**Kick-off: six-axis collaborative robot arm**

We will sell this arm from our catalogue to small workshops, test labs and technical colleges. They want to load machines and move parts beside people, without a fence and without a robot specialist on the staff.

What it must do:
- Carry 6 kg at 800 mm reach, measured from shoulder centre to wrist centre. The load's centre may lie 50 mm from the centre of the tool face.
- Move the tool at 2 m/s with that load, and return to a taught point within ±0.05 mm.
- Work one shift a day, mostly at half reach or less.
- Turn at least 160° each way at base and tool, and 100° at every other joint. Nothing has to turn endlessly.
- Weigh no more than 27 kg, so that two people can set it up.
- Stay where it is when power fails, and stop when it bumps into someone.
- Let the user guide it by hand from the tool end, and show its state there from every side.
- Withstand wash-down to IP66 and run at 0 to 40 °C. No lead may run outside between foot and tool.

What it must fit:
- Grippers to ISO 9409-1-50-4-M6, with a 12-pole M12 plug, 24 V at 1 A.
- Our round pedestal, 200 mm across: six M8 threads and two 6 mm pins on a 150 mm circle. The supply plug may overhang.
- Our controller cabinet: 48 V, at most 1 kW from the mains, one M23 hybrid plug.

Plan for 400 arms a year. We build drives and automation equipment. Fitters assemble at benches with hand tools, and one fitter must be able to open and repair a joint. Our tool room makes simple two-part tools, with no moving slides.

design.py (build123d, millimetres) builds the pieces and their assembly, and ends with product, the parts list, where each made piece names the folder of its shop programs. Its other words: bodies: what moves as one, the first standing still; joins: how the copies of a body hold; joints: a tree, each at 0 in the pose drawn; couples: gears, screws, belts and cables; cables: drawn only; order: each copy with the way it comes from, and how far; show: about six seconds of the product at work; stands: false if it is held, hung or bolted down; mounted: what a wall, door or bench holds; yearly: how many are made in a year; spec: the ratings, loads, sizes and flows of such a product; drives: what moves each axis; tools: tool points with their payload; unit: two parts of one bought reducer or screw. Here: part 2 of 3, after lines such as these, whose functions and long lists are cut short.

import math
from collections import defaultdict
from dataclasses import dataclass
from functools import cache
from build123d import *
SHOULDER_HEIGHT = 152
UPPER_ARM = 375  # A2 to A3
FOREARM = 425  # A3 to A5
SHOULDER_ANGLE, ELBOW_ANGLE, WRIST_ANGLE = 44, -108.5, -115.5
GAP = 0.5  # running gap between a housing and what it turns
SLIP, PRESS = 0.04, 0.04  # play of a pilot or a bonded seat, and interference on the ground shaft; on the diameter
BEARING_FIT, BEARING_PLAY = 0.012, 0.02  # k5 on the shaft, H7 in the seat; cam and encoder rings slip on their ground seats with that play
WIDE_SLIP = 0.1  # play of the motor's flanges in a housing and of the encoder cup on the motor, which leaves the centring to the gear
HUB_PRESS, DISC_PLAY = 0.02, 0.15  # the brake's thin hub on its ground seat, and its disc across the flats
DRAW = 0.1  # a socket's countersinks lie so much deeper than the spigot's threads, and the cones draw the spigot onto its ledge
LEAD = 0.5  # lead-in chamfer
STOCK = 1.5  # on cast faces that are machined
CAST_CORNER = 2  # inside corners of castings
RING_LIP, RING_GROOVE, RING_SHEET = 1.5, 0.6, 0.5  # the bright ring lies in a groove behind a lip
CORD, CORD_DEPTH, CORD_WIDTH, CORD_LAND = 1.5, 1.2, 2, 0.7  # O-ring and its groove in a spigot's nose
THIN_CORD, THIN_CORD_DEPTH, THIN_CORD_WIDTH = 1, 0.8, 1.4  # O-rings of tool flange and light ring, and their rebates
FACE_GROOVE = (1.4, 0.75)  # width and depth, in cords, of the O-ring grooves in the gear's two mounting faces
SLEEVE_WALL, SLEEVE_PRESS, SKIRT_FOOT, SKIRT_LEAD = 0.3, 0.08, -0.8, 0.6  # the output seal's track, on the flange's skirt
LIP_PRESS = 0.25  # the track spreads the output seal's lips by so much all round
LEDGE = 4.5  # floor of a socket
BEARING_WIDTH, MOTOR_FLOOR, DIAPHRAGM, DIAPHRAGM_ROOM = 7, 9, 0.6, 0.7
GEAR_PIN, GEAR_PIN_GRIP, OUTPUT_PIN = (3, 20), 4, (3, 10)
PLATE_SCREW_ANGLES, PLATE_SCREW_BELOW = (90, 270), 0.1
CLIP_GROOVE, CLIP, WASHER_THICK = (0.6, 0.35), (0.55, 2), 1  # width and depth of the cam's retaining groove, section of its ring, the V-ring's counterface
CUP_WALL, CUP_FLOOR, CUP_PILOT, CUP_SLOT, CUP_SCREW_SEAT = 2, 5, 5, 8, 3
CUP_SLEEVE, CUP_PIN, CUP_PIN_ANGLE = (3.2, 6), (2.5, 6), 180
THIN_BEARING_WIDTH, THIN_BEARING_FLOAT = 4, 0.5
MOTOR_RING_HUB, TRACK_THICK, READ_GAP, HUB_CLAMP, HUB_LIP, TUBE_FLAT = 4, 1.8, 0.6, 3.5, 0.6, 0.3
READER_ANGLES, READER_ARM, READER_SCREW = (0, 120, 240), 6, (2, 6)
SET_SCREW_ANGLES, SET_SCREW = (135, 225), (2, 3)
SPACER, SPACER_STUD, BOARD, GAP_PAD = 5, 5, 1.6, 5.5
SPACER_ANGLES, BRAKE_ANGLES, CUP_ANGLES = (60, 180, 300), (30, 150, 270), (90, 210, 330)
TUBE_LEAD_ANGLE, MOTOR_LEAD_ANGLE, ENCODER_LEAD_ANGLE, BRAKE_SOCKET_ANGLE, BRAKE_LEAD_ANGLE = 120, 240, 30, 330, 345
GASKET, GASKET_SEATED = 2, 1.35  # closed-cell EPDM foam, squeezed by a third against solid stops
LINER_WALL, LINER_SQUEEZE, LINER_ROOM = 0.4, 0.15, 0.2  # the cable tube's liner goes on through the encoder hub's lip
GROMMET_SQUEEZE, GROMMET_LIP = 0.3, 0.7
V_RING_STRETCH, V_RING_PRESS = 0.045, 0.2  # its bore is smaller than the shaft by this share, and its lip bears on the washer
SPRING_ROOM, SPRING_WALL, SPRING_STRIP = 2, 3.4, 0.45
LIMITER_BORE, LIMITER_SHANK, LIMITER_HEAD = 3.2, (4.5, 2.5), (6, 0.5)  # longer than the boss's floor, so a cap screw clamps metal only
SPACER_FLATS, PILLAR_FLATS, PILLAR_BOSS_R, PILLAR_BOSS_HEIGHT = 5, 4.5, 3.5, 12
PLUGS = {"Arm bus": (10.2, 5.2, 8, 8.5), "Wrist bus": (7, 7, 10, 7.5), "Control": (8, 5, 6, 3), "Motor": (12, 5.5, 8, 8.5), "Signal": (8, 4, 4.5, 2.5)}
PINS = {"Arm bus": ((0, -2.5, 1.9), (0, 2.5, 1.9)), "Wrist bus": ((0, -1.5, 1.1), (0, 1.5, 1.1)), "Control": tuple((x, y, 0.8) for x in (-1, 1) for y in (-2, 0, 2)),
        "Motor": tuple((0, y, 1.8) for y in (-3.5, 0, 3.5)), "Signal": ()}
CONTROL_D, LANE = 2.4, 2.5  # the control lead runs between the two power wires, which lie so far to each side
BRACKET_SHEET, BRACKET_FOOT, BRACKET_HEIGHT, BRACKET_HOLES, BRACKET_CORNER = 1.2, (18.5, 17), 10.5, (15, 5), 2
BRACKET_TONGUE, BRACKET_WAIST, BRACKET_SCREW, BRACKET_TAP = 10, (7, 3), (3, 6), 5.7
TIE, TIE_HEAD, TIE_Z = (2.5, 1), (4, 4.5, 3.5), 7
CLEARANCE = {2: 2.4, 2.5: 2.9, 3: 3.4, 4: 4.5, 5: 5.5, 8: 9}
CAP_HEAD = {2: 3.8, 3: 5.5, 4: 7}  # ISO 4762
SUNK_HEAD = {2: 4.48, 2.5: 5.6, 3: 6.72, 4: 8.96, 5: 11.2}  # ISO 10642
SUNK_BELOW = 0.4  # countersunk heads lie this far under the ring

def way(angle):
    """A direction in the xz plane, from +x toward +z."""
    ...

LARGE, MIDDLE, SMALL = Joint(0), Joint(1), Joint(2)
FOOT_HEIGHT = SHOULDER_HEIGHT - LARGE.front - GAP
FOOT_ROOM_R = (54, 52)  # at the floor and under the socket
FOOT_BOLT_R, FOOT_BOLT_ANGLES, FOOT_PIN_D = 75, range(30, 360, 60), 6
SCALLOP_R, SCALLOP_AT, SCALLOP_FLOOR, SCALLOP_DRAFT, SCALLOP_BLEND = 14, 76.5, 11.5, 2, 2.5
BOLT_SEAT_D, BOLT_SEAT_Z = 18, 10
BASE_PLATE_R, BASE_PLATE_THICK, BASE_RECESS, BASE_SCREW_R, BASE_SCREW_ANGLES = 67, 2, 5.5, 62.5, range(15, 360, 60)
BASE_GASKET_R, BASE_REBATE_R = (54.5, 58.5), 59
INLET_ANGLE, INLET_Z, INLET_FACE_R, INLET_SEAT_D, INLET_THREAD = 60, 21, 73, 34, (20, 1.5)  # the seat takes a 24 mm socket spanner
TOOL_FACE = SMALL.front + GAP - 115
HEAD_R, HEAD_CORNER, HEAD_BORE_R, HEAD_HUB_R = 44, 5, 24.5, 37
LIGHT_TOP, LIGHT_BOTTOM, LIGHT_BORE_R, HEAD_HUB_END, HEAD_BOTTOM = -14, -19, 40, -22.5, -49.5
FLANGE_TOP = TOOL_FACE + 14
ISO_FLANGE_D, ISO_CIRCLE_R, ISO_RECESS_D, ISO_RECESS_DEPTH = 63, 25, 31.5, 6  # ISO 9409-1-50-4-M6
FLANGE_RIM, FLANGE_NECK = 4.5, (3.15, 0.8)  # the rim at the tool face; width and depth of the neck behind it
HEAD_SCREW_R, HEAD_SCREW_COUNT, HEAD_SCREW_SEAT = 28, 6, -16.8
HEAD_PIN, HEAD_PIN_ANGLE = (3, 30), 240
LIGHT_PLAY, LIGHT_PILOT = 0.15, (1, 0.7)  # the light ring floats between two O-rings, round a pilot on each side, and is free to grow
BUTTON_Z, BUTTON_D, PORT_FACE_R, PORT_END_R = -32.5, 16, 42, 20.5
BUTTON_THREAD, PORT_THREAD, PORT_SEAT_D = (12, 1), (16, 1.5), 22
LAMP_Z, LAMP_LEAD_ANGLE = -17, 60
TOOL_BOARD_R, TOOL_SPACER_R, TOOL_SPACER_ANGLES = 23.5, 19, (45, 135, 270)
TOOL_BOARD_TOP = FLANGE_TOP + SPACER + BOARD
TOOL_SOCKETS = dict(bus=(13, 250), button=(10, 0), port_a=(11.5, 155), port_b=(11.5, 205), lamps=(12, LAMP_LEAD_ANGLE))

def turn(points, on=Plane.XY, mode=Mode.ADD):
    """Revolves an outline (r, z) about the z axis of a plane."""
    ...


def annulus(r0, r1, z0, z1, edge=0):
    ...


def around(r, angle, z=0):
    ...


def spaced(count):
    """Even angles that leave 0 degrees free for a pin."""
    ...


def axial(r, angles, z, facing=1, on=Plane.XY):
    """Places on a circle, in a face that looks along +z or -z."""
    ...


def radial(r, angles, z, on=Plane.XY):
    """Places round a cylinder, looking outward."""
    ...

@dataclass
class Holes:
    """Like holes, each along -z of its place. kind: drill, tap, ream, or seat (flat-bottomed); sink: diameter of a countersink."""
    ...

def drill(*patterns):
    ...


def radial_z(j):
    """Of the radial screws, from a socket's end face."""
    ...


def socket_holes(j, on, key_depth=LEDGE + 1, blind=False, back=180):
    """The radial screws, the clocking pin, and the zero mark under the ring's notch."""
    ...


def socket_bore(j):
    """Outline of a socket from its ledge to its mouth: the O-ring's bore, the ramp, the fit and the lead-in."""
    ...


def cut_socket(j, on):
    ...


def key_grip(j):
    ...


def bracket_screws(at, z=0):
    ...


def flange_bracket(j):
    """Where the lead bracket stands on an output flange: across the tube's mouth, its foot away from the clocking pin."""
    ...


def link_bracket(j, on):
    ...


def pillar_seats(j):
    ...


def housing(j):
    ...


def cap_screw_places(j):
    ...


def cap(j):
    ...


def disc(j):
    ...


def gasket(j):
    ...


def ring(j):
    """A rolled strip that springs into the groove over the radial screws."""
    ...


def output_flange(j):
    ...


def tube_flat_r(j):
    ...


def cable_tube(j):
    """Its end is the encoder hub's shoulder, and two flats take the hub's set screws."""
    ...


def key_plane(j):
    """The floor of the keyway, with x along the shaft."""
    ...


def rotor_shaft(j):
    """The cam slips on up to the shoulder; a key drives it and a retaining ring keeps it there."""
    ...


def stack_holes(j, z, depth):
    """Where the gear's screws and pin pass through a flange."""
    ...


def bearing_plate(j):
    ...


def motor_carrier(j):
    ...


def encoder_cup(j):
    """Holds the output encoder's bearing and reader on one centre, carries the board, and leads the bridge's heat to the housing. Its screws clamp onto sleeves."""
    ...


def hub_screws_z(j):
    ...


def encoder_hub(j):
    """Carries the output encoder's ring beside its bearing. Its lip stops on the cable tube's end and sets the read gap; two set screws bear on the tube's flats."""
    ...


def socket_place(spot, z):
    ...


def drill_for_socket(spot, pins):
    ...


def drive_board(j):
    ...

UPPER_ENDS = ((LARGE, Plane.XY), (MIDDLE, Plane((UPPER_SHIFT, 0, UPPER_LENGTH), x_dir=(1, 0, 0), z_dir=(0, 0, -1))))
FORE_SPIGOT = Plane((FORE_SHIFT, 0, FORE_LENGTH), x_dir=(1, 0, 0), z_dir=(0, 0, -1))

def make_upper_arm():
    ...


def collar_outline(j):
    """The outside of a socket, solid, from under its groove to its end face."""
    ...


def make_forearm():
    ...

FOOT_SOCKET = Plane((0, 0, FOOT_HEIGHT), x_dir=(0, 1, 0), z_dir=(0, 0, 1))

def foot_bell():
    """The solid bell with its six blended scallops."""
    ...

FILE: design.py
def foot_room(beyond=25):
    j, floor = LARGE, FOOT_HEIGHT - LARGE.socket_depth
    with BuildPart() as room:
        turn([(0, -beyond), (FOOT_ROOM_R[0], -beyond), (FOOT_ROOM_R[0], BASE_RECESS), (FOOT_ROOM_R[1], floor - LEDGE - 2, CAST_CORNER), (j.ledge_r, floor - LEDGE - 2), (j.ledge_r, floor + STOCK),
              (j.seal_r - STOCK, floor + STOCK, CAST_CORNER), (j.seal_r - STOCK, FOOT_HEIGHT + beyond), (0, FOOT_HEIGHT + beyond)])
    return room.part


def foot_recess():
    """The base plate bears on metal; its gasket lies in a rebate inside the screws."""
    edge = BASE_PLATE_R + 0.5
    return [(edge + LEAD, 0), (edge, LEAD), (edge, BASE_RECESS), (BASE_REBATE_R, BASE_RECESS), (BASE_REBATE_R, BASE_RECESS + GASKET_SEATED)]


def foot_seats():
    return [Holes(axial(FOOT_BOLT_R, FOOT_BOLT_ANGLES, SCALLOP_FLOOR), "seat", BOLT_SEAT_D, SCALLOP_FLOOR - BOLT_SEAT_Z),
            Holes(radial(INLET_FACE_R + 1, [INLET_ANGLE], INLET_Z), "seat", INLET_SEAT_D, 1)]


def foot_holes():
    return [Holes(axial(FOOT_BOLT_R, FOOT_BOLT_ANGLES, 0, -1), "drill", CLEARANCE[8], SCALLOP_FLOOR),
            Holes(axial(FOOT_BOLT_R, (0, 180), 0, -1), "ream", FOOT_PIN_D, 8, blind=True),
            Holes(axial(BASE_SCREW_R, BASE_SCREW_ANGLES, BASE_RECESS, -1), "tap", 4, 9.5, blind=True),
            Holes(radial(INLET_FACE_R, [INLET_ANGLE], INLET_Z), "tap", INLET_THREAD[0], 22, pitch=INLET_THREAD[1]),
            *socket_holes(LARGE, FOOT_SOCKET, LEDGE + 3, back=0)]


@cache
def make_foot():
    with BuildPart() as part:
        add(foot_bell())
        turn(collar_outline(LARGE), FOOT_SOCKET)
        add(foot_room(), mode=Mode.SUBTRACT)
        cut_socket(LARGE, FOOT_SOCKET)
        turn([(0, 0), *foot_recess(), (0, BASE_RECESS + GASKET_SEATED)], mode=Mode.SUBTRACT)
        drill(*foot_seats(), *foot_holes())
    return part.part


@cache
def make_base_plate():
    with BuildPart() as part:
        with BuildSketch():
            Circle(BASE_PLATE_R)
            with Locations(*(around(BASE_SCREW_R, a) for a in BASE_SCREW_ANGLES)):
                Circle(CLEARANCE[4] / 2, mode=Mode.SUBTRACT)
        extrude(amount=BASE_PLATE_THICK)
    return part.part


@cache
def make_base_gasket():
    with BuildPart() as part:
        turn(annulus(*BASE_GASKET_R, 0, GASKET))
    return part.part


# ---------------------------------------------------------------- tool head
def tool_adapter_outline(groove=RING_GROOVE):
    j, lip = SMALL, -RING_LIP - SMALL.ring_width
    seat = [(j.branch_r - groove, lip), (j.branch_r - groove, -RING_LIP), (j.branch_r, -RING_LIP)] if groove else [(j.branch_r, lip)]
    return [(HEAD_BORE_R, HEAD_HUB_END, LEAD), (HEAD_HUB_R - SLIP / 2, HEAD_HUB_END, LEAD), (HEAD_HUB_R - SLIP / 2, LIGHT_TOP - LIGHT_PILOT[0]),
            (LIGHT_BORE_R - LIGHT_PLAY, LIGHT_TOP - LIGHT_PILOT[0], 0.15), (LIGHT_BORE_R - LIGHT_PLAY, LIGHT_TOP), (HEAD_R, LIGHT_TOP), (HEAD_R, lip, 1.5), *seat, (j.branch_r, 0), *reversed(socket_bore(j)), (HEAD_BORE_R, -j.socket_depth, LEAD)]


def head_pin_hole(z, facing):
    """Takes one end of the pin that clocks adapter, collar and flange."""
    return Holes(axial(HEAD_SCREW_R, [HEAD_PIN_ANGLE], z, facing), "drill", HEAD_PIN[0] + 0.05, 5, blind=True)


def tool_adapter_holes():
    floor, angles = -SMALL.socket_depth, spaced(HEAD_SCREW_COUNT)
    return [Holes(axial(HEAD_SCREW_R, angles, floor), "seat", 6, floor - HEAD_SCREW_SEAT),
            Holes(axial(HEAD_SCREW_R, angles, HEAD_HUB_END, -1), "drill", CLEARANCE[3], HEAD_SCREW_SEAT - HEAD_HUB_END + 0.1),
            Holes(radial(HEAD_HUB_R, [LAMP_LEAD_ANGLE], LAMP_Z), "drill", 3, HEAD_HUB_R - HEAD_BORE_R + 0.5), head_pin_hole(HEAD_HUB_END, -1),
            *socket_holes(SMALL, Plane.XY, 4, blind=True)]


@cache
def make_tool_adapter():
    with BuildPart() as part:
        turn(tool_adapter_outline())
        drill(*tool_adapter_holes())
    return part.part


def light_ring_outline():
    """A rebate for an O-ring in each face."""
    rebate, bottom, top = LIGHT_BORE_R - LIGHT_PLAY + THIN_CORD_WIDTH, LIGHT_BOTTOM + LIGHT_PLAY, LIGHT_TOP - LIGHT_PLAY
    low, high = LIGHT_BOTTOM + THIN_CORD_DEPTH, LIGHT_TOP - THIN_CORD_DEPTH
    return [(rebate, bottom, 0.1), (HEAD_R, bottom, 0.2), (HEAD_R, top, 0.2), (rebate, top, 0.1), (rebate, high), (LIGHT_BORE_R, high, 0.1), (LIGHT_BORE_R, low, 0.1), (rebate, low)]


@cache
def make_light_ring():
    with BuildPart() as part:
        turn(light_ring_outline())
    return part.part


def tool_collar_outline():
    pilot, top = LIGHT_BORE_R - LIGHT_PLAY, LIGHT_BOTTOM + LIGHT_PILOT[1]
    return [(ISO_FLANGE_D / 2, HEAD_BOTTOM, LEAD), (HEAD_R, HEAD_BOTTOM), (HEAD_R, LIGHT_BOTTOM, 0.3), (pilot, LIGHT_BOTTOM), (pilot, top, 0.15), (pilot - 1, top, 0.15),
            (pilot - 1, LIGHT_BOTTOM), (HEAD_HUB_R, LIGHT_BOTTOM, LEAD), (HEAD_HUB_R, HEAD_HUB_END),
            (HEAD_BORE_R, HEAD_HUB_END, LEAD), (HEAD_BORE_R, FLANGE_TOP, LEAD), (ISO_FLANGE_D / 2, FLANGE_TOP)]


def tool_collar_holes():
    wall = PORT_FACE_R - HEAD_BORE_R + 2
    return [Holes(radial(HEAD_R, [0], BUTTON_Z), "seat", BUTTON_D + 0.5, HEAD_R - PORT_FACE_R), Holes(radial(HEAD_R, [180], BUTTON_Z), "seat", PORT_SEAT_D, HEAD_R - PORT_FACE_R),
            Holes(axial(HEAD_SCREW_R, spaced(HEAD_SCREW_COUNT), HEAD_HUB_END), "drill", CLEARANCE[3], HEAD_HUB_END - FLANGE_TOP + 0.1),
            Holes(axial(HEAD_SCREW_R, [HEAD_PIN_ANGLE], HEAD_HUB_END), "ream", HEAD_PIN[0], HEAD_HUB_END - FLANGE_TOP + 0.1),
            Holes(radial(PORT_FACE_R, [0], BUTTON_Z), "tap", BUTTON_THREAD[0], wall, pitch=BUTTON_THREAD[1]),
            Holes(radial(PORT_FACE_R, [180], BUTTON_Z), "tap", PORT_THREAD[0], wall, pitch=PORT_THREAD[1])]


@cache
def make_tool_collar():
    with BuildPart() as part:
        turn(tool_collar_outline())
        fillet(part.edges().filter_by(GeomType.CIRCLE).group_by(Axis.Z)[0].sort_by(SortBy.RADIUS)[-1], HEAD_CORNER)
        drill(*tool_collar_holes())
    return part.part


def tool_flange_outline():
    rim, recess = (ISO_FLANGE_D - SLIP) / 2, TOOL_FACE + ISO_RECESS_DEPTH
    root, rebate = ISO_FLANGE_D / 2 - THIN_CORD_DEPTH, FLANGE_TOP - THIN_CORD_WIDTH
    return [(0, recess), (ISO_RECESS_D / 2, recess), (ISO_RECESS_D / 2, TOOL_FACE, LEAD), (rim, TOOL_FACE, 0.8), (rim, rebate, 0.2), (root, rebate), (root, FLANGE_TOP, 0.2), (0, FLANGE_TOP)]


def tool_flange_neck():
    """Its root, and its two walls."""
    return ISO_FLANGE_D / 2 - FLANGE_NECK[1], TOOL_FACE + FLANGE_RIM, TOOL_FACE + FLANGE_RIM + FLANGE_NECK[0]


def tool_flange_holes():
    return [Holes(axial(ISO_CIRCLE_R, spaced(4), TOOL_FACE, -1), "tap", 6, 8, blind=True), Holes(axial(ISO_CIRCLE_R, [0], TOOL_FACE, -1), "ream", 6, 7, blind=True),
            Holes(axial(HEAD_SCREW_R, spaced(HEAD_SCREW_COUNT), FLANGE_TOP), "tap", 3, 9.5, blind=True),
            Holes(axial(TOOL_SPACER_R, TOOL_SPACER_ANGLES, FLANGE_TOP), "tap", 3, SPACER_STUD + 1, blind=True), head_pin_hole(FLANGE_TOP, 1)]


@cache
def make_tool_flange():
    with BuildPart() as part:
        turn(tool_flange_outline())
        root, *walls = tool_flange_neck()
        turn(annulus(root, HEAD_R, *walls), mode=Mode.SUBTRACT)
        drill(*tool_flange_holes())
    return part.part


@cache
def make_tool_board():
    with BuildPart() as part:
        with BuildSketch():
            Circle(TOOL_BOARD_R)
            with Locations(*(around(TOOL_SPACER_R, a) for a in TOOL_SPACER_ANGLES)):
                Circle(1.6, mode=Mode.SUBTRACT)
        extrude(amount=BOARD)
        drill_for_socket(TOOL_SOCKETS["bus"], PINS["Control"])
    return part.part


# ---------------------------------------------------------------- the made pieces of each joint size
def make_large_housing():
    return housing(LARGE)


def make_large_cap():
    return cap(LARGE)


def make_large_disc():
    return disc(LARGE)


def make_large_gasket():
    return gasket(LARGE)


def make_large_ring():
    return ring(LARGE)


def make_large_output_flange():
    return output_flange(LARGE)


def make_large_cable_tube():
    return cable_tube(LARGE)


def make_large_rotor_shaft():
    return rotor_shaft(LARGE)


def make_large_bearing_plate():
    return bearing_plate(LARGE)


def make_large_motor_carrier():
    return motor_carrier(LARGE)


def make_large_encoder_cup():
    return encoder_cup(LARGE)


def make_large_encoder_hub():
    return encoder_hub(LARGE)


def make_middle_housing():
    return housing(MIDDLE)


def make_middle_cap():
    return cap(MIDDLE)


def make_middle_disc():
    return disc(MIDDLE)


def make_middle_gasket():
    return gasket(MIDDLE)


def make_middle_ring():
    return ring(MIDDLE)


def make_middle_output_flange():
    return output_flange(MIDDLE)


def make_middle_cable_tube():
    return cable_tube(MIDDLE)


def make_middle_rotor_shaft():
    return rotor_shaft(MIDDLE)


def make_middle_bearing_plate():
    return bearing_plate(MIDDLE)


def make_middle_motor_carrier():
    return motor_carrier(MIDDLE)


def make_middle_encoder_cup():
    return encoder_cup(MIDDLE)


def make_middle_encoder_hub():
    return encoder_hub(MIDDLE)


def make_small_housing():
    return housing(SMALL)


def make_small_cap():
    return cap(SMALL)


def make_small_disc():
    return disc(SMALL)


def make_small_gasket():
    return gasket(SMALL)


def make_small_ring():
    return ring(SMALL)


def make_small_output_flange():
    return output_flange(SMALL)


def make_small_cable_tube():
    return cable_tube(SMALL)


def make_small_rotor_shaft():
    return rotor_shaft(SMALL)


def make_small_bearing_plate():
    return bearing_plate(SMALL)


def make_small_motor_carrier():
    return motor_carrier(SMALL)


def make_small_encoder_cup():
    return encoder_cup(SMALL)


def make_small_encoder_hub():
    return encoder_hub(SMALL)


def make_shoulder_drive_board():
    return drive_board(LARGE)


def make_arm_drive_board():
    return drive_board(MIDDLE)


def make_wrist_drive_board():
    return drive_board(SMALL)


# ---------------------------------------------------------------- bought parts
def plain(points):
    """A bought part that is one turned outline."""
    with BuildPart() as part:
        turn(points)
    return part.part


def cut_key_socket(z, across, depth):
    with BuildSketch(Plane.XY.offset(z)) as hexagon:
        RegularPolygon(across / 2, 6, major_radius=False)
    extrude(hexagon.sketch, amount=-depth, mode=Mode.SUBTRACT)


@cache
def cap_screw(d, length):
    with BuildPart() as part:
        turn([(0, -length), (d / 2, -length, 0.1 * d), (d / 2, 0), (CAP_HEAD[d] / 2, 0), (CAP_HEAD[d] / 2, d, 0.1 * d), (0, d)])
        cut_key_socket(d, {2: 1.5, 3: 2.5, 4: 3}[d], 0.55 * d)
    return part.part


@cache
def sunk_screw(d, length):
    with BuildPart() as part:
        turn([(0, -length), (d / 2, -length, 0.1 * d), (d / 2, (d - SUNK_HEAD[d]) / 2), (SUNK_HEAD[d] / 2, 0), (0, 0)])
        cut_key_socket(0, {2: 1.3, 2.5: 1.5, 3: 2, 4: 2.5, 5: 3}[d], 0.44 * d)
    return part.part


def set_screw(d, length):
    with BuildPart() as part:
        turn([(0, -length), (d / 2, -length, 0.12 * d), (d / 2, 0), (0, 0)])
        cut_key_socket(0, 0.45 * d, 0.39 * length)
    return part.part


def button_screw():
    with BuildPart() as part:
        turn([(0, -10), (2, -10, 0.45), (2, 0), (3.8, 0), (3.8, 0.35), (3.1, 1.3), (1.6, 2.2), (0, 2.2)])
        cut_key_socket(2.2, 2.5, 1.3)
    return part.part


def dowel(d, length):
    return plain(annulus(0, d / 2, 0, length, 0.1 * d))


def o_ring_bore(j):
    return round(2 * (j.seal_r - CORD))


def o_ring(bore, cord):
    with BuildPart() as part:
        Torus((bore + cord) / 2, cord / 2)
    return part.part


def spacer(length, flats=SPACER_FLATS):
    """M3 stud below, M3 hole above."""
    with BuildPart() as part:
        with BuildSketch():
            RegularPolygon(flats / 2, 6, major_radius=False, rotation=30)
        extrude(amount=length)
        turn([(0, -SPACER_STUD), (1.5, -SPACER_STUD, 0.3), (1.5, 0), (0, 0)])
        turn(annulus(0, 1.5, length - spacer_hole(length), length), mode=Mode.SUBTRACT)
    return part.part


def spacer_hole(length):
    return min(length - 0.5, 7)


def wave_generator(j):
    """The oval cam with its thin ball bearing and its keyed hub, drawn round"""
    (width, length), bore, outer = j.cam_key, j.cam_bore / 2, j.flex_d / 2 - 0.7
    hub, end = j.track_r + 0.1, j.z_key + length / 2 + 1
    with BuildPart() as part:
        turn([(bore, j.z_cam, 0.2), (outer, j.z_cam, 0.3), (outer, j.z_bearing, 0.3), (hub + width + 0.5, j.z_bearing), (hub + width + 0.5, end, 0.3), (hub, end, 0.3),
              (hub, j.z_bearing), (bore, j.z_bearing, 0.2)])
        with BuildSketch(Plane.XY.offset(j.z_bearing)):
            Rectangle(j.keyway_r + width + 0.2, width + BEARING_PLAY, align=(Align.MIN, Align.CENTER))
        extrude(amount=end - j.z_bearing, mode=Mode.SUBTRACT)
    return part.part


def cam_key(j):
    width, length = j.cam_key
    with BuildPart() as part:
        with BuildSketch():
            SlotOverall(length, width)
        extrude(amount=width)
    return part.part


def cam_clip(j):
    """Two turns of flat wire, drawn as one ring"""
    return plain(annulus(j.clip_r, j.clip_r + CLIP[1], j.z_cam - CLIP[0], j.z_cam))


def thrust_washer(j):
    return plain(annulus((j.washer[0] + WIDE_SLIP) / 2, j.washer[1] / 2, j.z_pocket, j.z_washer))


def cut_face_groove(j, bore, z, facing):
    """For an O-ring in a mounting face of the gear."""
    width, depth = (share * j.gear_cord for share in FACE_GROOVE)
    turn(annulus(bore / 2, bore / 2 + width, z, z - facing * depth), mode=Mode.SUBTRACT)


def face_o_ring(j, z, facing):
    return Pos(0, 0, z - facing * FACE_GROOVE[1] * j.gear_cord / 2)


def flexspline(j):
    """The hat: toothed tube, diaphragm and bolting rim."""
    r, rim = j.flex_d / 2, j.gear_r - SLIP / 2
    with BuildPart() as part:
        turn([(r - DIAPHRAGM, j.z_cam), (r, j.z_cam), (r, j.z_hat), (rim, j.z_hat, 0.3), (rim, j.z_plate, 0.3),
              (j.hat_r, j.z_plate, 0.2), (j.hat_r, j.z_hat + DIAPHRAGM), (r - DIAPHRAGM, j.z_hat + DIAPHRAGM, 0.5)])
        cut_face_groove(j, j.rim_o_ring, j.z_plate, 1)
        drill(*stack_holes(j, j.z_hat, j.hat_thick))
    return part.part


def circular_spline(j):
    with BuildPart() as part:
        turn(annulus(j.flex_d / 2 + 0.1, (j.spline_d - SLIP) / 2, j.z_spline, j.z_bearing, 0.2))
        cut_face_groove(j, j.spline_o_ring, j.z_spline, -1)
        drill(Holes(axial(j.output_screw_r, j.output_angles, j.z_spline, -1), "drill", CLEARANCE[j.output_screw[0]], j.spline_width + 0.1),
              Holes(axial(j.output_screw_r, [j.output_pin_angle], j.z_spline, -1), "drill", OUTPUT_PIN[0] + 0.05, j.spline_width + 0.1))
    return part.part


def raceway(j, play):
    """The vee in which the crossed rollers run, drawn without them"""
    r, z = j.race_r + play, j.z_bearing + j.bearing_width / 2
    return [(r, z - 2), (r + 2, z), (r, z + 2)]


def bearing_outer_ring(j):
    rim, bore = j.gear_r - SLIP / 2, j.race_r + 0.05
    with BuildPart() as part:
        turn([(bore, j.z_bearing), *raceway(j, 0.05), (bore, j.z_hat, 0.9), (rim, j.z_hat, 0.3), (rim, j.z_bearing, 0.3)])
        drill(*stack_holes(j, j.z_bearing, j.bearing_width))
    return part.part


def output_thread_depth(j):
    return j.output_screw[1] - j.flange_thick - j.spline_width + 2


def bearing_inner_ring(j):
    bore = j.flex_d / 2 + 1
    with BuildPart() as part:
        turn([(bore, j.z_bearing), (j.race_r, j.z_bearing), *raceway(j, 0), (j.race_r, j.z_hat - 0.5), (bore, j.z_hat - 0.5)])
        drill(Holes(axial(j.output_screw_r, j.output_angles, j.z_bearing, -1), "tap", j.output_screw[0], output_thread_depth(j)))
    return part.part


def ball_bearing_ring(size, width, outer):
    """The balls are drawn as a ridge on the inner ring, which runs in the outer ring's track"""
    bore, outside = (d / 2 for d in size)
    ridge = 0.4 * (outside - bore)
    r, back = (bore + min(ridge, 1.9) + 0.05, outside) if outer else (bore + min(ridge, 1.9), bore)
    return plain([(r, 0), (r, 0.25 * width), (r + ridge, 0.25 * width, 0.4 * ridge), (r + ridge, 0.75 * width, 0.4 * ridge), (r, 0.75 * width), (r, width), (back, width, 0.3), (back, 0, 0.3)])


def lip_seal(bore_r, outer_r, width):
    """Drawn as it sits, without the oversize of its rim and lip"""
    return plain([(outer_r, 0, 0.3), (outer_r, width, 0.3), (outer_r - 1.2, width), (outer_r - 1.2, 1.2), (bore_r + 1.6, 1.2), (bore_r + 1.6, width - 0.8),
                  (bore_r + 0.6, width - 0.8), (bore_r, width - 1.5), (bore_r, width - 2), (bore_r + 0.6, 1), (bore_r + 0.6, 0)])


def output_seal(j):
    """One lip faces the grease and one the outside, where a jet presses it shut. The rim is drawn as it sits, without its oversize"""
    bore, outer, width = j.seal_bore / 2, j.gear_r + 1, j.seal_width
    half = [(outer, 0, 0.3), (outer - 1.2, 0), (outer - 1.2, width / 2 - 0.5), (bore + 1.6, width / 2 - 0.5), (bore + 1.2, 0.2), (bore + 0.5, 0.2), (bore - LIP_PRESS, 0.7), (bore - LIP_PRESS, 1)]
    return plain([*half, (bore + 0.7, width / 2), *((r, width - z, *edge) for r, z, *edge in reversed(half))])


def wear_sleeve(j):
    r, end = j.seal_bore / 2, j.z_skirt - SKIRT_LEAD
    return plain([(r - SLEEVE_WALL, SKIRT_FOOT), (r, SKIRT_FOOT), (r, end, 0.2), (r - SLEEVE_WALL, end)])


def cup_sleeve(j):
    return plain(annulus(CUP_SLEEVE[0] / 2, CUP_SLEEVE[1] / 2, 0, j.z_cup_floor - j.z_brake, 0.2))


def cap_limiter():
    (shank, length), (head, thick) = LIMITER_SHANK, LIMITER_HEAD
    return plain([(LIMITER_BORE / 2, 0), (shank / 2, 0), (shank / 2, length), (head / 2, length), (head / 2, length + thick), (LIMITER_BORE / 2, length + thick)])


def cable_tie():
    """Drawn tight round the bracket's waist and the three leads, its tail cut off."""
    (width, thick), back = TIE, CONTROL_D / 2 + BRACKET_SHEET
    with BuildPart() as part:
        with BuildSketch(Plane.XY.offset(TIE_Z)):
            for grow, mode in ((thick, Mode.ADD), (0, Mode.SUBTRACT)):
                with BuildSketch(mode=Mode.PRIVATE) as loop:
                    with Locations((BRACKET_SHEET / 2, 0)):
                        Rectangle(CONTROL_D + BRACKET_SHEET + 2 * grow, BRACKET_WAIST[0] + 2 * grow)
                    fillet(loop.vertices() if grow else loop.vertices().group_by(Axis.X)[0], LARGE.power_d / 2 + grow / 2)
                add(loop.sketch, mode=mode)
        extrude(amount=width / 2, both=True)
        with Locations((back, 0, TIE_Z)):
            Box(*TIE_HEAD, align=(Align.MIN, Align.CENTER, Align.CENTER))
    return part.part


def wave_spring(j):
    """Four waves, drawn a tenth into each of its seats."""
    r, strip = j.ball_bearing[1] / 2 - 0.3, SPRING_STRIP
    wave = [(k * (r - 1) / 2, (SPRING_ROOM + 0.1 - strip) if k % 2 == 0 else -0.1) for k in range(-3, 4)]
    with BuildPart() as part:
        with BuildSketch(Plane.XZ):
            with BuildLine():
                under, over = (Spline(*((x, z + lift) for x, z in wave), tangents=((1, 0), (1, 0))) for lift in (0, strip))
                for end in (0, 1):
                    Line(under @ end, over @ end)
            make_face()
        extrude(amount=r + 1, both=True)
        turn(annulus(r - SPRING_WALL, r, -1, SPRING_ROOM + 1), mode=Mode.INTERSECT)
    return part.part


def cable_liner(j):
    bore = j.tube_bore / 2
    return plain(annulus(bore - LINER_WALL, bore + LINER_SQUEEZE / 2, j.z_tube, j.z_hub_top))


def v_ring(j):
    """Sits on the shaft's nose and runs on a hard washer in the output flange, so that no grease creeps along the tube to the encoders; drawn with its bore unstretched and its lip unpressed."""
    r, bore, section, width = j.cam_bore / 2, j.cam_bore / 2 * (1 - V_RING_STRETCH), j.v_ring[0], j.v_ring[1] + V_RING_PRESS
    shares = ((0, 0), (0.7, 0), (0.7, 0.5), (0.35, 0.5), (1.05, 0.92), (1.05, 1), (0.92, 1), (0, 0.6))
    return plain([(r + section * u if u else bore, j.z_v_ring - width * v) for u, v in shares])


def board_grommet(j):
    """Grips the power wires and the control lead side by side; its slit is not drawn"""
    neck, lip = j.board_hole_r + GROMMET_SQUEEZE / 2, j.board_hole_r + GROMMET_LIP
    with BuildPart() as part:
        turn([(0, -1), (lip, -1, 0.5), (lip, 0), (neck, 0), (neck, BOARD), (lip, BOARD), (lip, BOARD + 1.5, 0.3), (0, BOARD + 1.5)])
        for x, d in ((-LANE, j.power_d), (0, CONTROL_D), (LANE, j.power_d)):
            with Locations((x, 0)):
                Cylinder(d / 2, 10, mode=Mode.SUBTRACT)
    return part.part


def gap_pad(j):
    """Drawn free: the board squeezes it, and the bridge's switches and shunts sink into it."""
    with BuildPart() as part:
        Box(j.pad[1], j.pad[0], GAP_PAD, align=(Align.CENTER, Align.CENTER, Align.MIN))
    return part.part


def stator(j):
    bore, outer, (z0, z1), end = j.stator_bore / 2, j.stator_d / 2, j.z_stack, j.z_motor + j.motor_length
    hub = max(bore, j.ball_bearing[1] / 2) + 1
    return plain([(hub, j.z_motor, 1), (outer - 1.6, j.z_motor, 1.5), (outer - 1.6, z0), (outer, z0), (outer, z1, 0.3), (outer - 1.6, z1), (outer - 1.6, end, 1.5), (hub, end, 1),
                  (hub, z1), (bore, z1), (bore, z0), (hub, z0)])


def magnet_rotor(j):
    return plain(annulus(j.rotor_bore / 2, j.stator_bore / 2 - 0.5, *j.z_stack, 0.3))


def brake_screw_seat(j):
    return j.z_brake + j.brake_screw - 6

def brake(j):
    """Coil, springs, armature and cover plate round the disc's slot."""
    bore, outer, pilot, slot = j.hub_bore / 2 + 3, j.brake_d / 2, j.ball_bearing[1] / 2 + 1.5, j.z_brake_top - 5
    with BuildPart() as part:
        turn([(bore, j.z_brake + 1.8), (pilot, j.z_brake + 1.8), (pilot, j.z_brake, 0.3), (outer, j.z_brake, 0.5), (outer, j.z_brake_top, 0.5), (bore, j.z_brake_top),
              (bore, slot + 2.8), (j.brake_disc_r + 0.5, slot + 2.8), (j.brake_disc_r + 0.5, slot), (bore, slot)])
        with BuildSketch(Plane(around(j.motor_lead_r + 10, MOTOR_LEAD_ANGLE, j.z_brake), x_dir=around(1, MOTOR_LEAD_ANGLE))):
            SlotCenterToCenter(20, j.motor_lead_hole)
        extrude(amount=j.brake_length, mode=Mode.SUBTRACT)
        drill(Holes(axial(j.spacer_r, BRAKE_ANGLES, j.z_brake_top), "seat", 6, j.z_brake_top - brake_screw_seat(j)),
              Holes(axial(j.spacer_r, BRAKE_ANGLES, j.z_brake_top), "drill", CLEARANCE[3], j.brake_length + 0.1),
              Holes(axial(j.spacer_r, CUP_ANGLES, j.z_brake_top), "drill", CUP_SLEEVE[1] + 0.6, j.brake_length + 0.1))
    return part.part


def brake_hub_r(j):
    return j.ball_bearing[0] / 2 + 1.4


def brake_hexagon(j, play=0):
    """The six flats by which the hub drives the disc."""
    with BuildSketch(Plane.XY.offset(j.z_rear_bearing)) as hexagon:
        RegularPolygon(brake_hub_r(j) - 0.9 + play, 6, major_radius=False)
        Circle(brake_hub_r(j) + 0.1 + play, mode=Mode.INTERSECT)
    return hexagon.sketch


def brake_hub(j):
    """Pressed on up to the rear bearing's inner ring."""
    with BuildPart() as part:
        turn(annulus(j.hub_bore / 2, brake_hub_r(j), j.z_rear_bearing + BEARING_WIDTH, j.z_brake_top - 0.5, 0.3))
        extrude(brake_hexagon(j), amount=j.z_brake_top - j.z_rear_bearing, mode=Mode.INTERSECT)
    return part.part


def brake_disc(j):
    """It floats on its hub, so the armature presses it on the cover plate and both faces grip."""
    slot = j.z_brake_top - 5
    with BuildPart() as part:
        turn(annulus(0, j.brake_disc_r, slot + 0.2, slot + 2.6))
        extrude(brake_hexagon(j, DISC_PLAY / 2), amount=j.z_brake_top - j.z_rear_bearing, mode=Mode.SUBTRACT)
    return part.part


def motor_ring_holes(j):
    return Holes(radial(j.reader_r - 1, SET_SCREW_ANGLES, j.z_motor_ring + MOTOR_RING_HUB / 2), "tap", SET_SCREW[0], j.reader_r - 1 - j.ring_seat_r + 0.2)


def motor_encoder_ring(j):
    bore, rim = j.ring_seat_r, j.reader_r - 1
    with BuildPart() as part:
        turn([(bore, j.z_motor_ring, 0.3), (rim, j.z_motor_ring), (rim, j.z_track), (rim - 3, j.z_track), (rim - 3, j.z_shaft_end), (bore, j.z_shaft_end)])
        drill(motor_ring_holes(j))
    return part.part


def output_encoder_ring(j):
    return plain(annulus(j.ring_seat_r, j.ring_seat_r + 4.5, j.z_hub, j.z_track, 0.2))


def encoder_reader(j):
    """The tips of its three arms centre it in the cup."""
    with BuildPart() as part:
        with BuildSketch(Plane.XY.offset(j.z_reader)):
            Circle(j.reader_r)
            with PolarLocations(j.cup_bore_r / 2, len(READER_ANGLES), READER_ANGLES[0]):
                Rectangle(j.cup_bore_r, READER_ARM)
        extrude(amount=BOARD)
        turn(annulus(j.encoder_bearing[0] / 2 + 1.7, j.cup_bore_r - SLIP / 2, j.z_reader, j.z_cup_floor, 0.3), mode=Mode.INTERSECT)
        drill(Holes(axial(j.reader_screw_r, READER_ANGLES, j.z_cup_floor), "drill", CLEARANCE[READER_SCREW[0]], BOARD + 0.1))
    return part.part


def plug_tongue(size, grip=0):
    """The keyed tongue of a plug, from the top of its socket down."""
    width, depth, height, _ = size
    with BuildSketch(Plane.XY.offset(height)) as tongue:
        Rectangle(depth - 1.6 + grip, width - 1.6 + grip)
        chamfer(tongue.vertices().group_by(Axis.Y)[-1], 0.8)
    return tongue.sketch


def plug_socket(kind):
    size = PLUGS[kind]
    with BuildPart() as part:
        Box(size[1], size[0], size[2], align=(Align.CENTER, Align.CENTER, Align.MIN))
        extrude(plug_tongue(size), amount=1.5 - size[2], mode=Mode.SUBTRACT)
        for x, y, hole in PINS[kind]:
            with Locations((x, y)):
                Cylinder(hole / 2 - 0.1, BOARD + 0.8, align=(Align.CENTER, Align.CENTER, Align.MAX))
    return part.part


def plug(kind):
    size = PLUGS[kind]
    with BuildPart() as part:
        with Locations((0, 0, size[2])):
            Box(size[1], size[0], size[3], align=(Align.CENTER, Align.CENTER, Align.MIN))
        extrude(plug_tongue(size, PRESS), amount=2 - size[2])
    return part.part


def panel_socket(thread, length, hexagon, nose_d, nose_length, tail=0):
    """A round connector that screws into a wall at z = 0."""
    with BuildPart() as part:
        with BuildSketch():
            RegularPolygon(hexagon / 2, 6, major_radius=False)
        extrude(amount=5)
        turn([(0, -length - tail), *([(4, -length - tail), (4, -length)] if tail else []), (thread / 2, -length, 0.6), (thread / 2, 1), (nose_d / 2, 1), (nose_d / 2, nose_length, 0.6),
              (nose_d / 2 - 1.5, nose_length), (nose_d / 2 - 1.5, nose_length - 6), (0, nose_length - 6)])
    return part.part


def push_button():
    """It is screwed in by the hexagon of its tail."""
    depth = PORT_FACE_R - PORT_END_R
    with BuildPart() as part:
        with BuildSketch(Plane.XZ):
            with BuildLine():
                Polyline((0, 3.4), (0, -14), (BUTTON_THREAD[0] / 2, -14), (BUTTON_THREAD[0] / 2, 0), (BUTTON_D / 2, 0), (BUTTON_D / 2, 1.6))
                TangentArc((0, 3.4), (BUTTON_D / 2, 1.6), tangent=(1, 0))
            make_face()
        revolve(axis=Axis.Z)
        with BuildSketch():
            RegularPolygon(3.5, 6, major_radius=False, rotation=30)
        extrude(amount=-depth)
    return part.part


def lamp_strip():
    return plain(annulus(HEAD_HUB_R, HEAD_HUB_R + 1.6, LAMP_Z - 1.8, LAMP_Z + 1.8))


# ---------------------------------------------------------------- the pose
X, Y, Z = Vector(1, 0, 0), Vector(0, 1, 0), Vector(0, 0, 1)
UPPER_WAY, FORE_WAY = way(90 - SHOULDER_ANGLE), way(90 - SHOULDER_ANGLE - ELBOW_ANGLE)
TOOL_WAY = way(90 - SHOULDER_ANGLE - ELBOW_ANGLE - WRIST_ANGLE)
SHOULDER = Z * SHOULDER_HEIGHT
ELBOW = SHOULDER + UPPER_WAY * UPPER_ARM
WRIST = ELBOW + FORE_WAY * FOREARM


class Module:
    """A joint in its place: its housing on one body, its output on another."""

    def __init__(m, name, j, centre, to_cap, to_branch, to_key, housed, output):
        m.name, m.j, m.housed, m.output, m.rotor = name, j, housed, output, f"{name} rotor"
        m.plane = Plane(centre - to_cap * j.front, x_dir=to_branch, z_dir=to_cap)
        m.at = m.plane.location
        m.out = Plane(m.plane.origin, x_dir=to_key, z_dir=to_cap).location
        m.socket = m.at * j.socket_plane.location
        m.driven_socket = m.out * Pos(0, 0, -GAP)
        m.copies = {}


A1 = Module("A1", LARGE, SHOULDER, Z, -Y, FOOT_SOCKET.x_dir, "shoulder", "base")
A2 = Module("A2", LARGE, SHOULDER - Y * LARGE.offset, -Y, UPPER_WAY, Z, "upper arm", "shoulder")
A3 = Module("A3", MIDDLE, ELBOW - Y * MIDDLE.offset, -Y, -UPPER_WAY, -FORE_WAY, "upper arm", "elbow")
A4 = Module("A4", MIDDLE, ELBOW, -FORE_WAY, -Y, -Y, "elbow", "forearm")
A5 = Module("A5", SMALL, WRIST - Y * SMALL.offset, -Y, -FORE_WAY, -TOOL_WAY, "forearm", "wrist")
A6 = Module("A6", SMALL, WRIST, -TOOL_WAY, -Y, -Y, "wrist", "tool")
MODULES = (A1, A2, A3, A4, A5, A6)
UPPER_AT, FORE_AT, HEAD_AT = A2.socket, A4.driven_socket * Rot(180, 0, 0), A6.driven_socket
# the side on which the red wire leaves each output
LEAD_SIDE = {A1: FOOT_SOCKET.y_dir, A2: A1.plane.y_dir, A3: A4.plane.y_dir, A4: Plane(FORE_AT).y_dir, A5: A6.plane.y_dir, A6: Plane(HEAD_AT).y_dir}

PLACES, BODIES, JOINS = defaultdict(list), defaultdict(list), []


def put(piece, body, *places):
    """Lists copies of a piece on a body, and gives their names."""
    first = len(PLACES[piece])
    PLACES[piece] += places
    names = [f"{piece}-{k + 1}" for k in range(first, first + len(places))]
    BODIES[body] += names
    return names


def join(how, copies, others):
    JOINS.extend([a, b, how] for a, b in zip(copies, others * len(copies) if len(others) == 1 else others))


def step(copies, way=None, travel=0):
    return {"put": copies, "from": list(way), "travel": travel} if way is not None else {"put": copies}


def group(name, *steps):
    return {"group": name, "steps": list(steps)}


def outward(place):
    return Plane(place).z_dir


def spigot_fittings(j, socket, body, carrier):
    """Steps that set the O-ring and the clocking pin on a spigot."""
    seal = put(f"{j.name} O-ring", body, socket * Pos(0, 0, CORD_LAND + CORD_WIDTH / 2 - j.socket_depth))
    pin = put(f"{j.name} key pin", body, socket * Pos(j.key_r, 0, key_grip(j) - j.key_pin[1] - j.socket_depth))
    join("press", pin, carrier)
    return [step(pin, -outward(socket), 15), step(seal, -outward(socket), 15)]


def tie_leads(at, body):
    """Steps that screw a lead bracket on and tie the bus leads to it."""
    bracket, tie = put("Lead bracket", body, at), put("Cable tie", body, at)
    screws = put("Bracket screw", body, *bracket_screws(at, BRACKET_SHEET))
    join("tie", tie, bracket)
    return [step(bracket, outward(at), 10), step(screws, outward(at), 15), {"put": tie, "in_place": "tied"}]


def fasten(j, socket, body, butt):
    """Steps that drive the radial screws of a socket, wet with sealant on thread and cone, and spring its ring on; butt: where the ring's ends meet."""
    places = [socket * p for p in radial(j.groove_r - SUNK_BELOW + DRAW, spaced(j.radial_count), radial_z(j))]
    screws = put(f"{j.name} radial screw", body, *places)
    cover = put(f"{j.name} ring", body, socket * Rot(0, 0, butt) * Pos(0, 0, radial_z(j)))
    return [*(step([name], outward(p), 16) for name, p in zip(screws, places)), {"put": cover, "in_place": "opened"}]


def set_screws(body, at, seat_r, z):
    """Steps that drive the two set screws of a hub onto their seat."""
    places = [at * p for p in radial(seat_r + SET_SCREW[1], SET_SCREW_ANGLES, z)]
    return [step([name], outward(p), 10) for name, p in zip(put("Set screw", body, *places), places)]


def build_module(m):
    """Lists the pieces of a joint module, and gives the steps that build it on the bench."""
    j, back, c = m.j, m.plane.z_dir, m.copies
    fixed = lambda piece, *at: put(f"{j.name} {piece}", m.housed, *[m.at * p for p in at or [Pos()]])
    spinning = lambda piece, *at: put(f"{j.name} {piece}", m.rotor, *[m.at * p for p in at or [Pos()]])
    driven = lambda piece, *at: put(f"{j.name} {piece}", m.output, *[m.out * p for p in at or [Pos()]])
    common = lambda piece, *at: put(piece, m.housed, *[m.at * p for p in at])
    for piece in ("housing", "motor carrier", "bearing plate", "stator", "brake", "flexspline", "roller bearing outer ring", "encoder cup", "encoder reader"):
        c[piece] = fixed(piece)
    for piece in ("rotor shaft", "magnet rotor", "wave generator", "cam clip", "V-ring", "brake hub", "brake disc", "motor encoder ring"):
        c[piece] = spinning(piece)
    for piece in ("circular spline", "roller bearing inner ring", "output flange", "wear sleeve", "thrust washer", "cable liner"):
        c[piece] = driven(piece)
    for piece in ("cable tube", "encoder hub", "output encoder ring"):  # the tube's flats and the hub's screws face the low side of the seam, where a key reaches them
        c[piece] = put(f"{j.name} {piece}", m.output, m.at)
    seats, thin_seat = (Pos(0, 0, j.z_front_bearing), Pos(0, 0, j.z_rear_bearing)), Pos(0, 0, j.z_encoder_bearing)
    inner, outer = spinning("ball bearing inner ring", *seats), fixed("ball bearing outer ring", *seats)
    thin_inner, thin_outer = driven("encoder bearing inner ring", thin_seat), fixed("encoder bearing outer ring", thin_seat)
    spring = fixed("wave spring", seats[1] * Pos(0, 0, BEARING_WIDTH))
    key = spinning("cam key", key_plane(j).location)
    grease_seal, lip_seals = fixed("grease seal", Pos(0, 0, j.z_plate - 1) * Rot(180, 0, 0)), fixed("output seal", Pos(0, 0, GAP))
    # an O-ring shuts each mounting face of the gear inside its screws; outside them, and round the gear in its seat, lies a film of anaerobic sealant
    rim_seal, spline_seal = fixed("rim O-ring", face_o_ring(j, j.z_plate, 1)), driven("spline O-ring", face_o_ring(j, j.z_spline, -1))
    plate_screws = fixed("plate screw", *axial(j.gear_screw_r, PLATE_SCREW_ANGLES, j.z_plate + PLATE_SCREW_BELOW, -1))
    gear_screws = fixed("gear screw", *axial(j.gear_screw_r, spaced(j.gear_count), j.z_bearing, -1))
    output_screws = driven("output screw", *axial(j.output_screw_r, j.output_angles, j.z_flange, -1))
    brake_screws = fixed("brake screw", *axial(j.spacer_r, BRAKE_ANGLES, brake_screw_seat(j)))
    cup_screws = common(f"Cup screw {j.cup_screw}", *axial(j.spacer_r, CUP_ANGLES, j.z_cup_top - CUP_SCREW_SEAT))
    cup_sleeves = fixed("cup sleeve", *axial(j.spacer_r, CUP_ANGLES, j.z_brake))
    at_cup_pin = radial(j.carrier_r - CUP_PIN[1], [CUP_PIN_ANGLE], j.z_cup_pin)[0]
    cup_pin = common("Cup pin", at_cup_pin)
    reader_screws = common("Reader screw", *axial(j.reader_screw_r, READER_ANGLES, j.z_reader, -1))
    gear_pin = common("Gear pin", Pos(-j.gear_screw_r, 0, j.z_seat + GEAR_PIN_GRIP - GEAR_PIN[1]))
    output_pin = put("Output pin", m.output, m.out * Pos(around(j.output_screw_r, j.output_pin_angle, j.z_spline - OUTPUT_PIN[1] / 2)))
    spacers = common("Board spacer", *axial(j.spacer_r, SPACER_ANGLES, j.z_cup_top))
    pad = common(f"{j.fittings} gap pad", *axial(j.pad_r, [MOTOR_LEAD_ANGLE], j.z_cup_top))
    board = common(f"{j.board} drive board", Pos(0, 0, j.z_board))
    board_screws = common("Board screw", *axial(j.spacer_r, SPACER_ANGLES, j.z_board_top))
    sockets, c["plugs"] = [], []
    for use, kind in j.plugs.items():
        place = socket_place(j.sockets[use], j.z_board_top)
        sockets += common(f"{kind} socket", place)
        if (m, use) != (A6, "tube"):  # no motor lies beyond A6
            c["plugs"] += common(f"{kind} plug", place)
            join("press", c["plugs"][-1:], sockets[-1:])  # plugs are held by their contacts or latches
    grommet = common(f"{j.fittings} board grommet", Rot(0, 0, TUBE_LEAD_ANGLE + 90) * Pos(0, 0, j.z_board))
    join("press", grommet, board)
    join("press", c["stator"], c["motor carrier"])  # shrunk into the carrier at 150 C
    join("glue", outer[:1], c["bearing plate"])  # the front bearing takes the cam's thrust both ways; the rear one floats on its spring
    join("press", c["magnet rotor"] + inner + key + c["V-ring"] + c["brake hub"], c["rotor shaft"])
    join("press", cup_pin, c["motor carrier"])
    join("press", grease_seal, c["bearing plate"])
    join("press", lip_seals + gear_pin, c["housing"])
    join("press", output_pin + c["wear sleeve"], c["output flange"])
    join("glue", c["cable tube"] + c["thrust washer"], c["output flange"])  # bonded on a centring jig
    join("press", c["cable liner"], c["cable tube"])
    join("press", thin_inner, c["encoder hub"])
    join("glue", c["output encoder ring"], c["encoder hub"])
    join("glue", pad, c["encoder cup"])  # by its adhesive face
    join("solder", sockets, board)
    gear = [c[piece][0] for piece in ("flexspline", "roller bearing outer ring", "roller bearing inner ring", "circular spline", "wave generator")]
    return group(
        m.name, step(c["housing"]), step(gear_pin, -back, 55),
        group(f"{m.name} motor", step(c["motor carrier"]), step(cup_pin, outward(m.at * at_cup_pin), 10), step(c["stator"], -back, 55), step(spring, -back, 65),
              group(f"{m.name} shaft", step(c["rotor shaft"]), step(c["magnet rotor"], -back, 80),
                    step([inner[0], outer[0]], -back, 50), step([inner[1], outer[1]], back, 40), step(c["brake hub"], back, 30)),
              step([f"@{m.name} shaft"], -back, 85),
              group(f"{m.name} plate", step(c["bearing plate"]), step(grease_seal, -back, 10)), step([f"@{m.name} plate"], -back, 55), step(plate_screws, -back, 45),
              step(key, m.plane.x_dir, 10), step(c["brake"] + c["brake disc"], back, 30), step(brake_screws, back, 25), step(c["motor encoder ring"], back, 10),
              *set_screws(m.rotor, m.at, j.ring_seat_r - BEARING_PLAY / 2, j.z_motor_ring + MOTOR_RING_HUB / 2)),
        step([f"@{m.name} motor"], -back, j.z_reader + 5), group(f"{m.name} gear", step(gear), step(rim_seal, back, 10), step(spline_seal, -back, 10)),
        step([f"@{m.name} gear"], -back, 45), step(gear_screws, -back, 55), {"put": c["cam clip"], "in_place": "opened"}, step(c["V-ring"], -back, 10), step(lip_seals, -back, 10),
        group(f"{m.name} output", step(c["output flange"]), step(c["wear sleeve"], back, 15), step(c["thrust washer"], back, 20), step(c["cable tube"], back, 30),
              step(c["cable liner"], back, j.z_tube_end + 25), step(output_pin, back, 15)),
        step([f"@{m.name} output"], -back, j.z_tube_end + 10), step(output_screws, -back, 45), step(cup_sleeves, back, 50),
        group(f"{m.name} encoder", step(c["encoder cup"]), group(f"{m.name} hub", step(c["encoder hub"]), step(thin_inner + thin_outer, back, 15)), step([f"@{m.name} hub"], -back, 45),
              step(c["encoder reader"], -back, 35), step(reader_screws, -back, 40), step(c["output encoder ring"], -back, 35)),
        step([f"@{m.name} encoder"], back, 55), step(cup_screws, back, 50), *set_screws(m.output, m.at, tube_flat_r(j), hub_screws_z(j)),
        step(spacers, back, 25), step(pad, back, 20),
        group(f"{m.name} board", step(board), step(sockets, back, 10)), step([f"@{m.name} board"], back, 20), step(board_screws, back, 20),
        step(grommet, back, 15), *tie_leads(m.out * flange_bracket(j), m.output),
        *spigot_fittings(j, m.driven_socket, m.output, c["output flange"]))


def close_module(m):
    """Steps that plug a module's leads in and put its cap on."""
    j, back = m.j, m.plane.z_dir
    pillars = [put(f"Cap pillar {length}", m.housed, m.at * place)[0] for (_, length), place in zip(j.pillars, pillar_seats(j))]
    seal = put(f"{j.name} gasket", m.housed, m.at * j.seam_plane.location)
    shell, inlay = put(f"{j.name} cap", m.housed, m.at), put(f"{j.name} disc", m.housed, m.at)
    on_pillars = [m.at * place * Pos(0, 0, j.z_pillar - j.z_cap_boss) for place in cap_screw_places(j)]
    limiters = put("Cap limiter", m.housed, *on_pillars)
    screws = put("Cap screw", m.housed, *(place * Pos(0, 0, LIMITER_SHANK[1] + LIMITER_HEAD[1]) for place in on_pillars))
    join("glue", seal, m.copies["housing"])  # by its adhesive back
    join("glue", inlay + limiters, shell)
    return [step(m.copies["plugs"], back, 20), step(pillars, back, 65), step(seal, back, 75),
            group(f"{m.name} cap", step(shell), step(limiters, back, 15), step(inlay, back, 10)), step([f"@{m.name} cap"], back, 80), step(screws, back, 20)]


def build_foot():
    foot = put("Foot", "base", Pos())
    inlet = put("Base socket", "base", *radial(INLET_FACE_R, [INLET_ANGLE], INLET_Z))
    return [step(foot), step(inlet, around(1, INLET_ANGLE), 35)]


def close_foot():
    under = BASE_RECESS - BASE_PLATE_THICK
    seal, plate = put("Base gasket", "base", Pos(0, 0, BASE_RECESS + GASKET_SEATED - GASKET)), put("Base plate", "base", Pos(0, 0, under))
    screws = put("Base screw", "base", *axial(BASE_SCREW_R, BASE_SCREW_ANGLES, under, -1))
    return [step(seal, -Z, 10), step(plate, -Z, 10), step(screws, -Z, 20)]


def build_upper_arm():
    tube = put("Upper arm", "upper arm", UPPER_AT)
    return group("upper arm", step(tube), *spigot_fittings(LARGE, A2.socket, "upper arm", tube), *spigot_fittings(MIDDLE, A3.socket, "upper arm", tube),
                 *(s for j, on in UPPER_ENDS for s in tie_leads(UPPER_AT * link_bracket(j, on), "upper arm")))


def build_forearm():
    tube = put("Forearm", "forearm", FORE_AT)
    return group("forearm", step(tube), *spigot_fittings(SMALL, A5.socket, "forearm", tube))


def build_head():
    head = lambda piece, *at: put(piece, "tool", *[HEAD_AT * p for p in at or [Pos()]])
    up = outward(HEAD_AT)
    flange, collar, adapter, light, lamps = (head(piece) for piece in ("Tool flange", "Tool collar", "Tool adapter", "Light ring", "Lamp strip"))
    spacers = head("Board spacer", *axial(TOOL_SPACER_R, TOOL_SPACER_ANGLES, FLANGE_TOP))
    board = head("Tool board", Pos(0, 0, TOOL_BOARD_TOP - BOARD))
    board_screws = head("Board screw", *axial(TOOL_SPACER_R, TOOL_SPACER_ANGLES, TOOL_BOARD_TOP))
    sockets, plugs = [], []
    for use, spot in TOOL_SOCKETS.items():
        kind = "Control" if use == "bus" else "Signal"
        sockets += head(f"{kind} socket", socket_place(spot, TOOL_BOARD_TOP))
        plugs += head(f"{kind} plug", socket_place(spot, TOOL_BOARD_TOP))
    at_button, at_port = radial(PORT_FACE_R, (0, 180), BUTTON_Z)
    button, port = head("Button", at_button), head("Tool socket", at_port)
    screws = head("Head screw", *axial(HEAD_SCREW_R, spaced(HEAD_SCREW_COUNT), HEAD_SCREW_SEAT))
    join("solder", sockets, board)
    join("press", plugs, sockets)
    join("glue", lamps, adapter)
    seal = head("Flange O-ring", Pos(0, 0, FLANGE_TOP - THIN_CORD_WIDTH / 2))
    pin = head("Head pin", Pos(around(HEAD_SCREW_R, HEAD_PIN_ANGLE, (HEAD_HUB_END + FLANGE_TOP - HEAD_PIN[1]) / 2)))
    join("press", pin, collar)
    under_light, over_light = (head("Light O-ring", Pos(0, 0, z)) for z in (LIGHT_BOTTOM + THIN_CORD_DEPTH / 2, LIGHT_TOP - THIN_CORD_DEPTH / 2))
    return group("tool head", step(flange), step(spacers, up, 10), group("tool board", step(board), step(sockets, up, 10)), step(["@tool board"], up, 10),
                 step(board_screws, up, 10), step(seal, up, 25),
                 group("collar", step(collar), step(pin, up, 35), step(button, outward(HEAD_AT * at_button), 30), step(port, outward(HEAD_AT * at_port), 30)),
                 step(["@collar"], up, 25), step(plugs, up, 20),
                 step(under_light, up, 10), step(light, up, 10), step(over_light, up, 10), group("adapter", step(adapter), step(lamps, -up, 10)), step(["@adapter"], up, 15), step(screws, up, 55))


BENCH = {m: build_module(m) for m in MODULES}
# Every screw is locked, and those through the gear are sealed in their threads. Each joint's bus leads come as one harness, its helix heat-set on a mandrel.
# It is drawn through the tube on the bench and, at mid travel, gripped at both ends: by the board's split grommet and by the tie on the output flange.
# Its tail is fed on as the module goes into its socket. The steps have grommets and ties without the leads
ORDER = [
    *build_foot(),
    group("shoulder", BENCH[A1], step(["@A1"]), BENCH[A2], step(["@A2"], -Y, 40), *fasten(LARGE, A1.socket, "shoulder", 180)),
    step(["@shoulder"], Z, 40), *fasten(LARGE, FOOT_SOCKET.location, "base", 0), *close_foot(),
    build_upper_arm(), step(["@upper arm"], UPPER_WAY, 40), *fasten(LARGE, A2.socket, "upper arm", 180),
    BENCH[A3], step(["@A3"], UPPER_WAY, 35), *fasten(MIDDLE, A3.socket, "upper arm", 180),
    BENCH[A4], step(["@A4"], Y, 35), *fasten(MIDDLE, A4.socket, "elbow", 180),
    build_forearm(), step(["@forearm"], FORE_WAY, 35), *fasten(MIDDLE, A4.driven_socket, "forearm", 180),
    *tie_leads(FORE_AT * link_bracket(SMALL, FORE_SPIGOT), "forearm"),
    BENCH[A5], step(["@A5"], FORE_WAY, 30), *fasten(SMALL, A5.socket, "forearm", 180),
    BENCH[A6], step(["@A6"], Y, 30), *fasten(SMALL, A6.socket, "wrist", 180),
    build_head(), step(["@tool head"], TOOL_WAY, 30), *fasten(SMALL, HEAD_AT, "tool", 180),
    *(s for m in MODULES for s in close_module(m)),
]

if __name__ == "__main__":
    def copies(piece, shape):
        return [place * shape for place in PLACES[piece]]

    assembly = Compound(children=[
        *copies("Foot", make_foot()),  # Foot
        *copies("Base plate", make_base_plate()),  # Base plate
        *copies("Base gasket", make_base_gasket()),  # Base gasket
        *copies("Upper arm", make_upper_arm()),  # Upper arm
        *copies("Forearm", make_forearm()),  # Forearm
        *copies("Large housing", make_large_housing()),  # Large housing
        *copies("Large cap", make_large_cap()),  # Large cap
        *copies("Large disc", make_large_disc()),  # Large disc
        *copies("Large gasket", make_large_gasket()),  # Large gasket
        *copies("Large ring", make_large_ring()),  # Large ring
        *copies("Large output flange", make_large_output_flange()),  # Large output flange
        *copies("Large cable tube", make_large_cable_tube()),  # Large cable tube
        *copies("Large rotor shaft", make_large_rotor_shaft()),  # Large rotor shaft
        *copies("Large bearing plate", make_large_bearing_plate()),  # Large bearing plate
        *copies("Large motor carrier", make_large_motor_carrier()),  # Large motor carrier
        *copies("Large encoder cup", make_large_encoder_cup()),  # Large encoder cup
        *copies("Large encoder hub", make_large_encoder_hub()),  # Large encoder hub
        *copies("Large wave generator", wave_generator(LARGE)),  # Large wave generator
        *copies("Large flexspline", flexspline(LARGE)),  # Large flexspline
        *copies("Large circular spline", circular_spline(LARGE)),  # Large circular spline
        *copies("Large roller bearing outer ring", bearing_outer_ring(LARGE)),  # Large roller bearing outer ring
        *copies("Large roller bearing inner ring", bearing_inner_ring(LARGE)),  # Large roller bearing inner ring
        *copies("Large stator", stator(LARGE)),  # Large stator
        *copies("Large magnet rotor", magnet_rotor(LARGE)),  # Large magnet rotor
        *copies("Large brake", brake(LARGE)),  # Large brake
        *copies("Large brake hub", brake_hub(LARGE)),  # Large brake hub
        *copies("Large brake disc", brake_disc(LARGE)),  # Large brake disc
        *copies("Large ball bearing inner ring", ball_bearing_ring(LARGE.ball_bearing, BEARING_WIDTH, outer=False)),  # Large ball bearing inner ring
        *copies("Large ball bearing outer ring", ball_bearing_ring(LARGE.ball_bearing, BEARING_WIDTH, outer=True)),  # Large ball bearing outer ring
        *copies("Large encoder bearing inner ring", ball_bearing_ring(LARGE.encoder_bearing, THIN_BEARING_WIDTH, outer=False)),  # Large encoder bearing inner ring
        *copies("Large encoder bearing outer ring", ball_bearing_ring(LARGE.encoder_bearing, THIN_BEARING_WIDTH, outer=True)),  # Large encoder bearing outer ring
        *copies("Large cable liner", cable_liner(LARGE)),  # Large cable liner
        *copies("Large V-ring", v_ring(LARGE)),  # Large V-ring
        *copies("Large wave spring", wave_spring(LARGE)),  # Large wave spring
        *copies("Large grease seal", lip_seal(LARGE.track_r, LARGE.grease_seal_d / 2, 4)),  # Large grease seal
        *copies("Large output seal", output_seal(LARGE)),  # Large output seal
        *copies("Large wear sleeve", wear_sleeve(LARGE)),  # Large wear sleeve
        *copies("Large thrust washer", thrust_washer(LARGE)),  # Large thrust washer
        *copies("Large spline O-ring", o_ring(LARGE.spline_o_ring, LARGE.gear_cord)),  # Large spline O-ring
        *copies("Large rim O-ring", o_ring(LARGE.rim_o_ring, LARGE.gear_cord)),  # Large rim O-ring
        *copies("Large cam key", cam_key(LARGE)),  # Large cam key
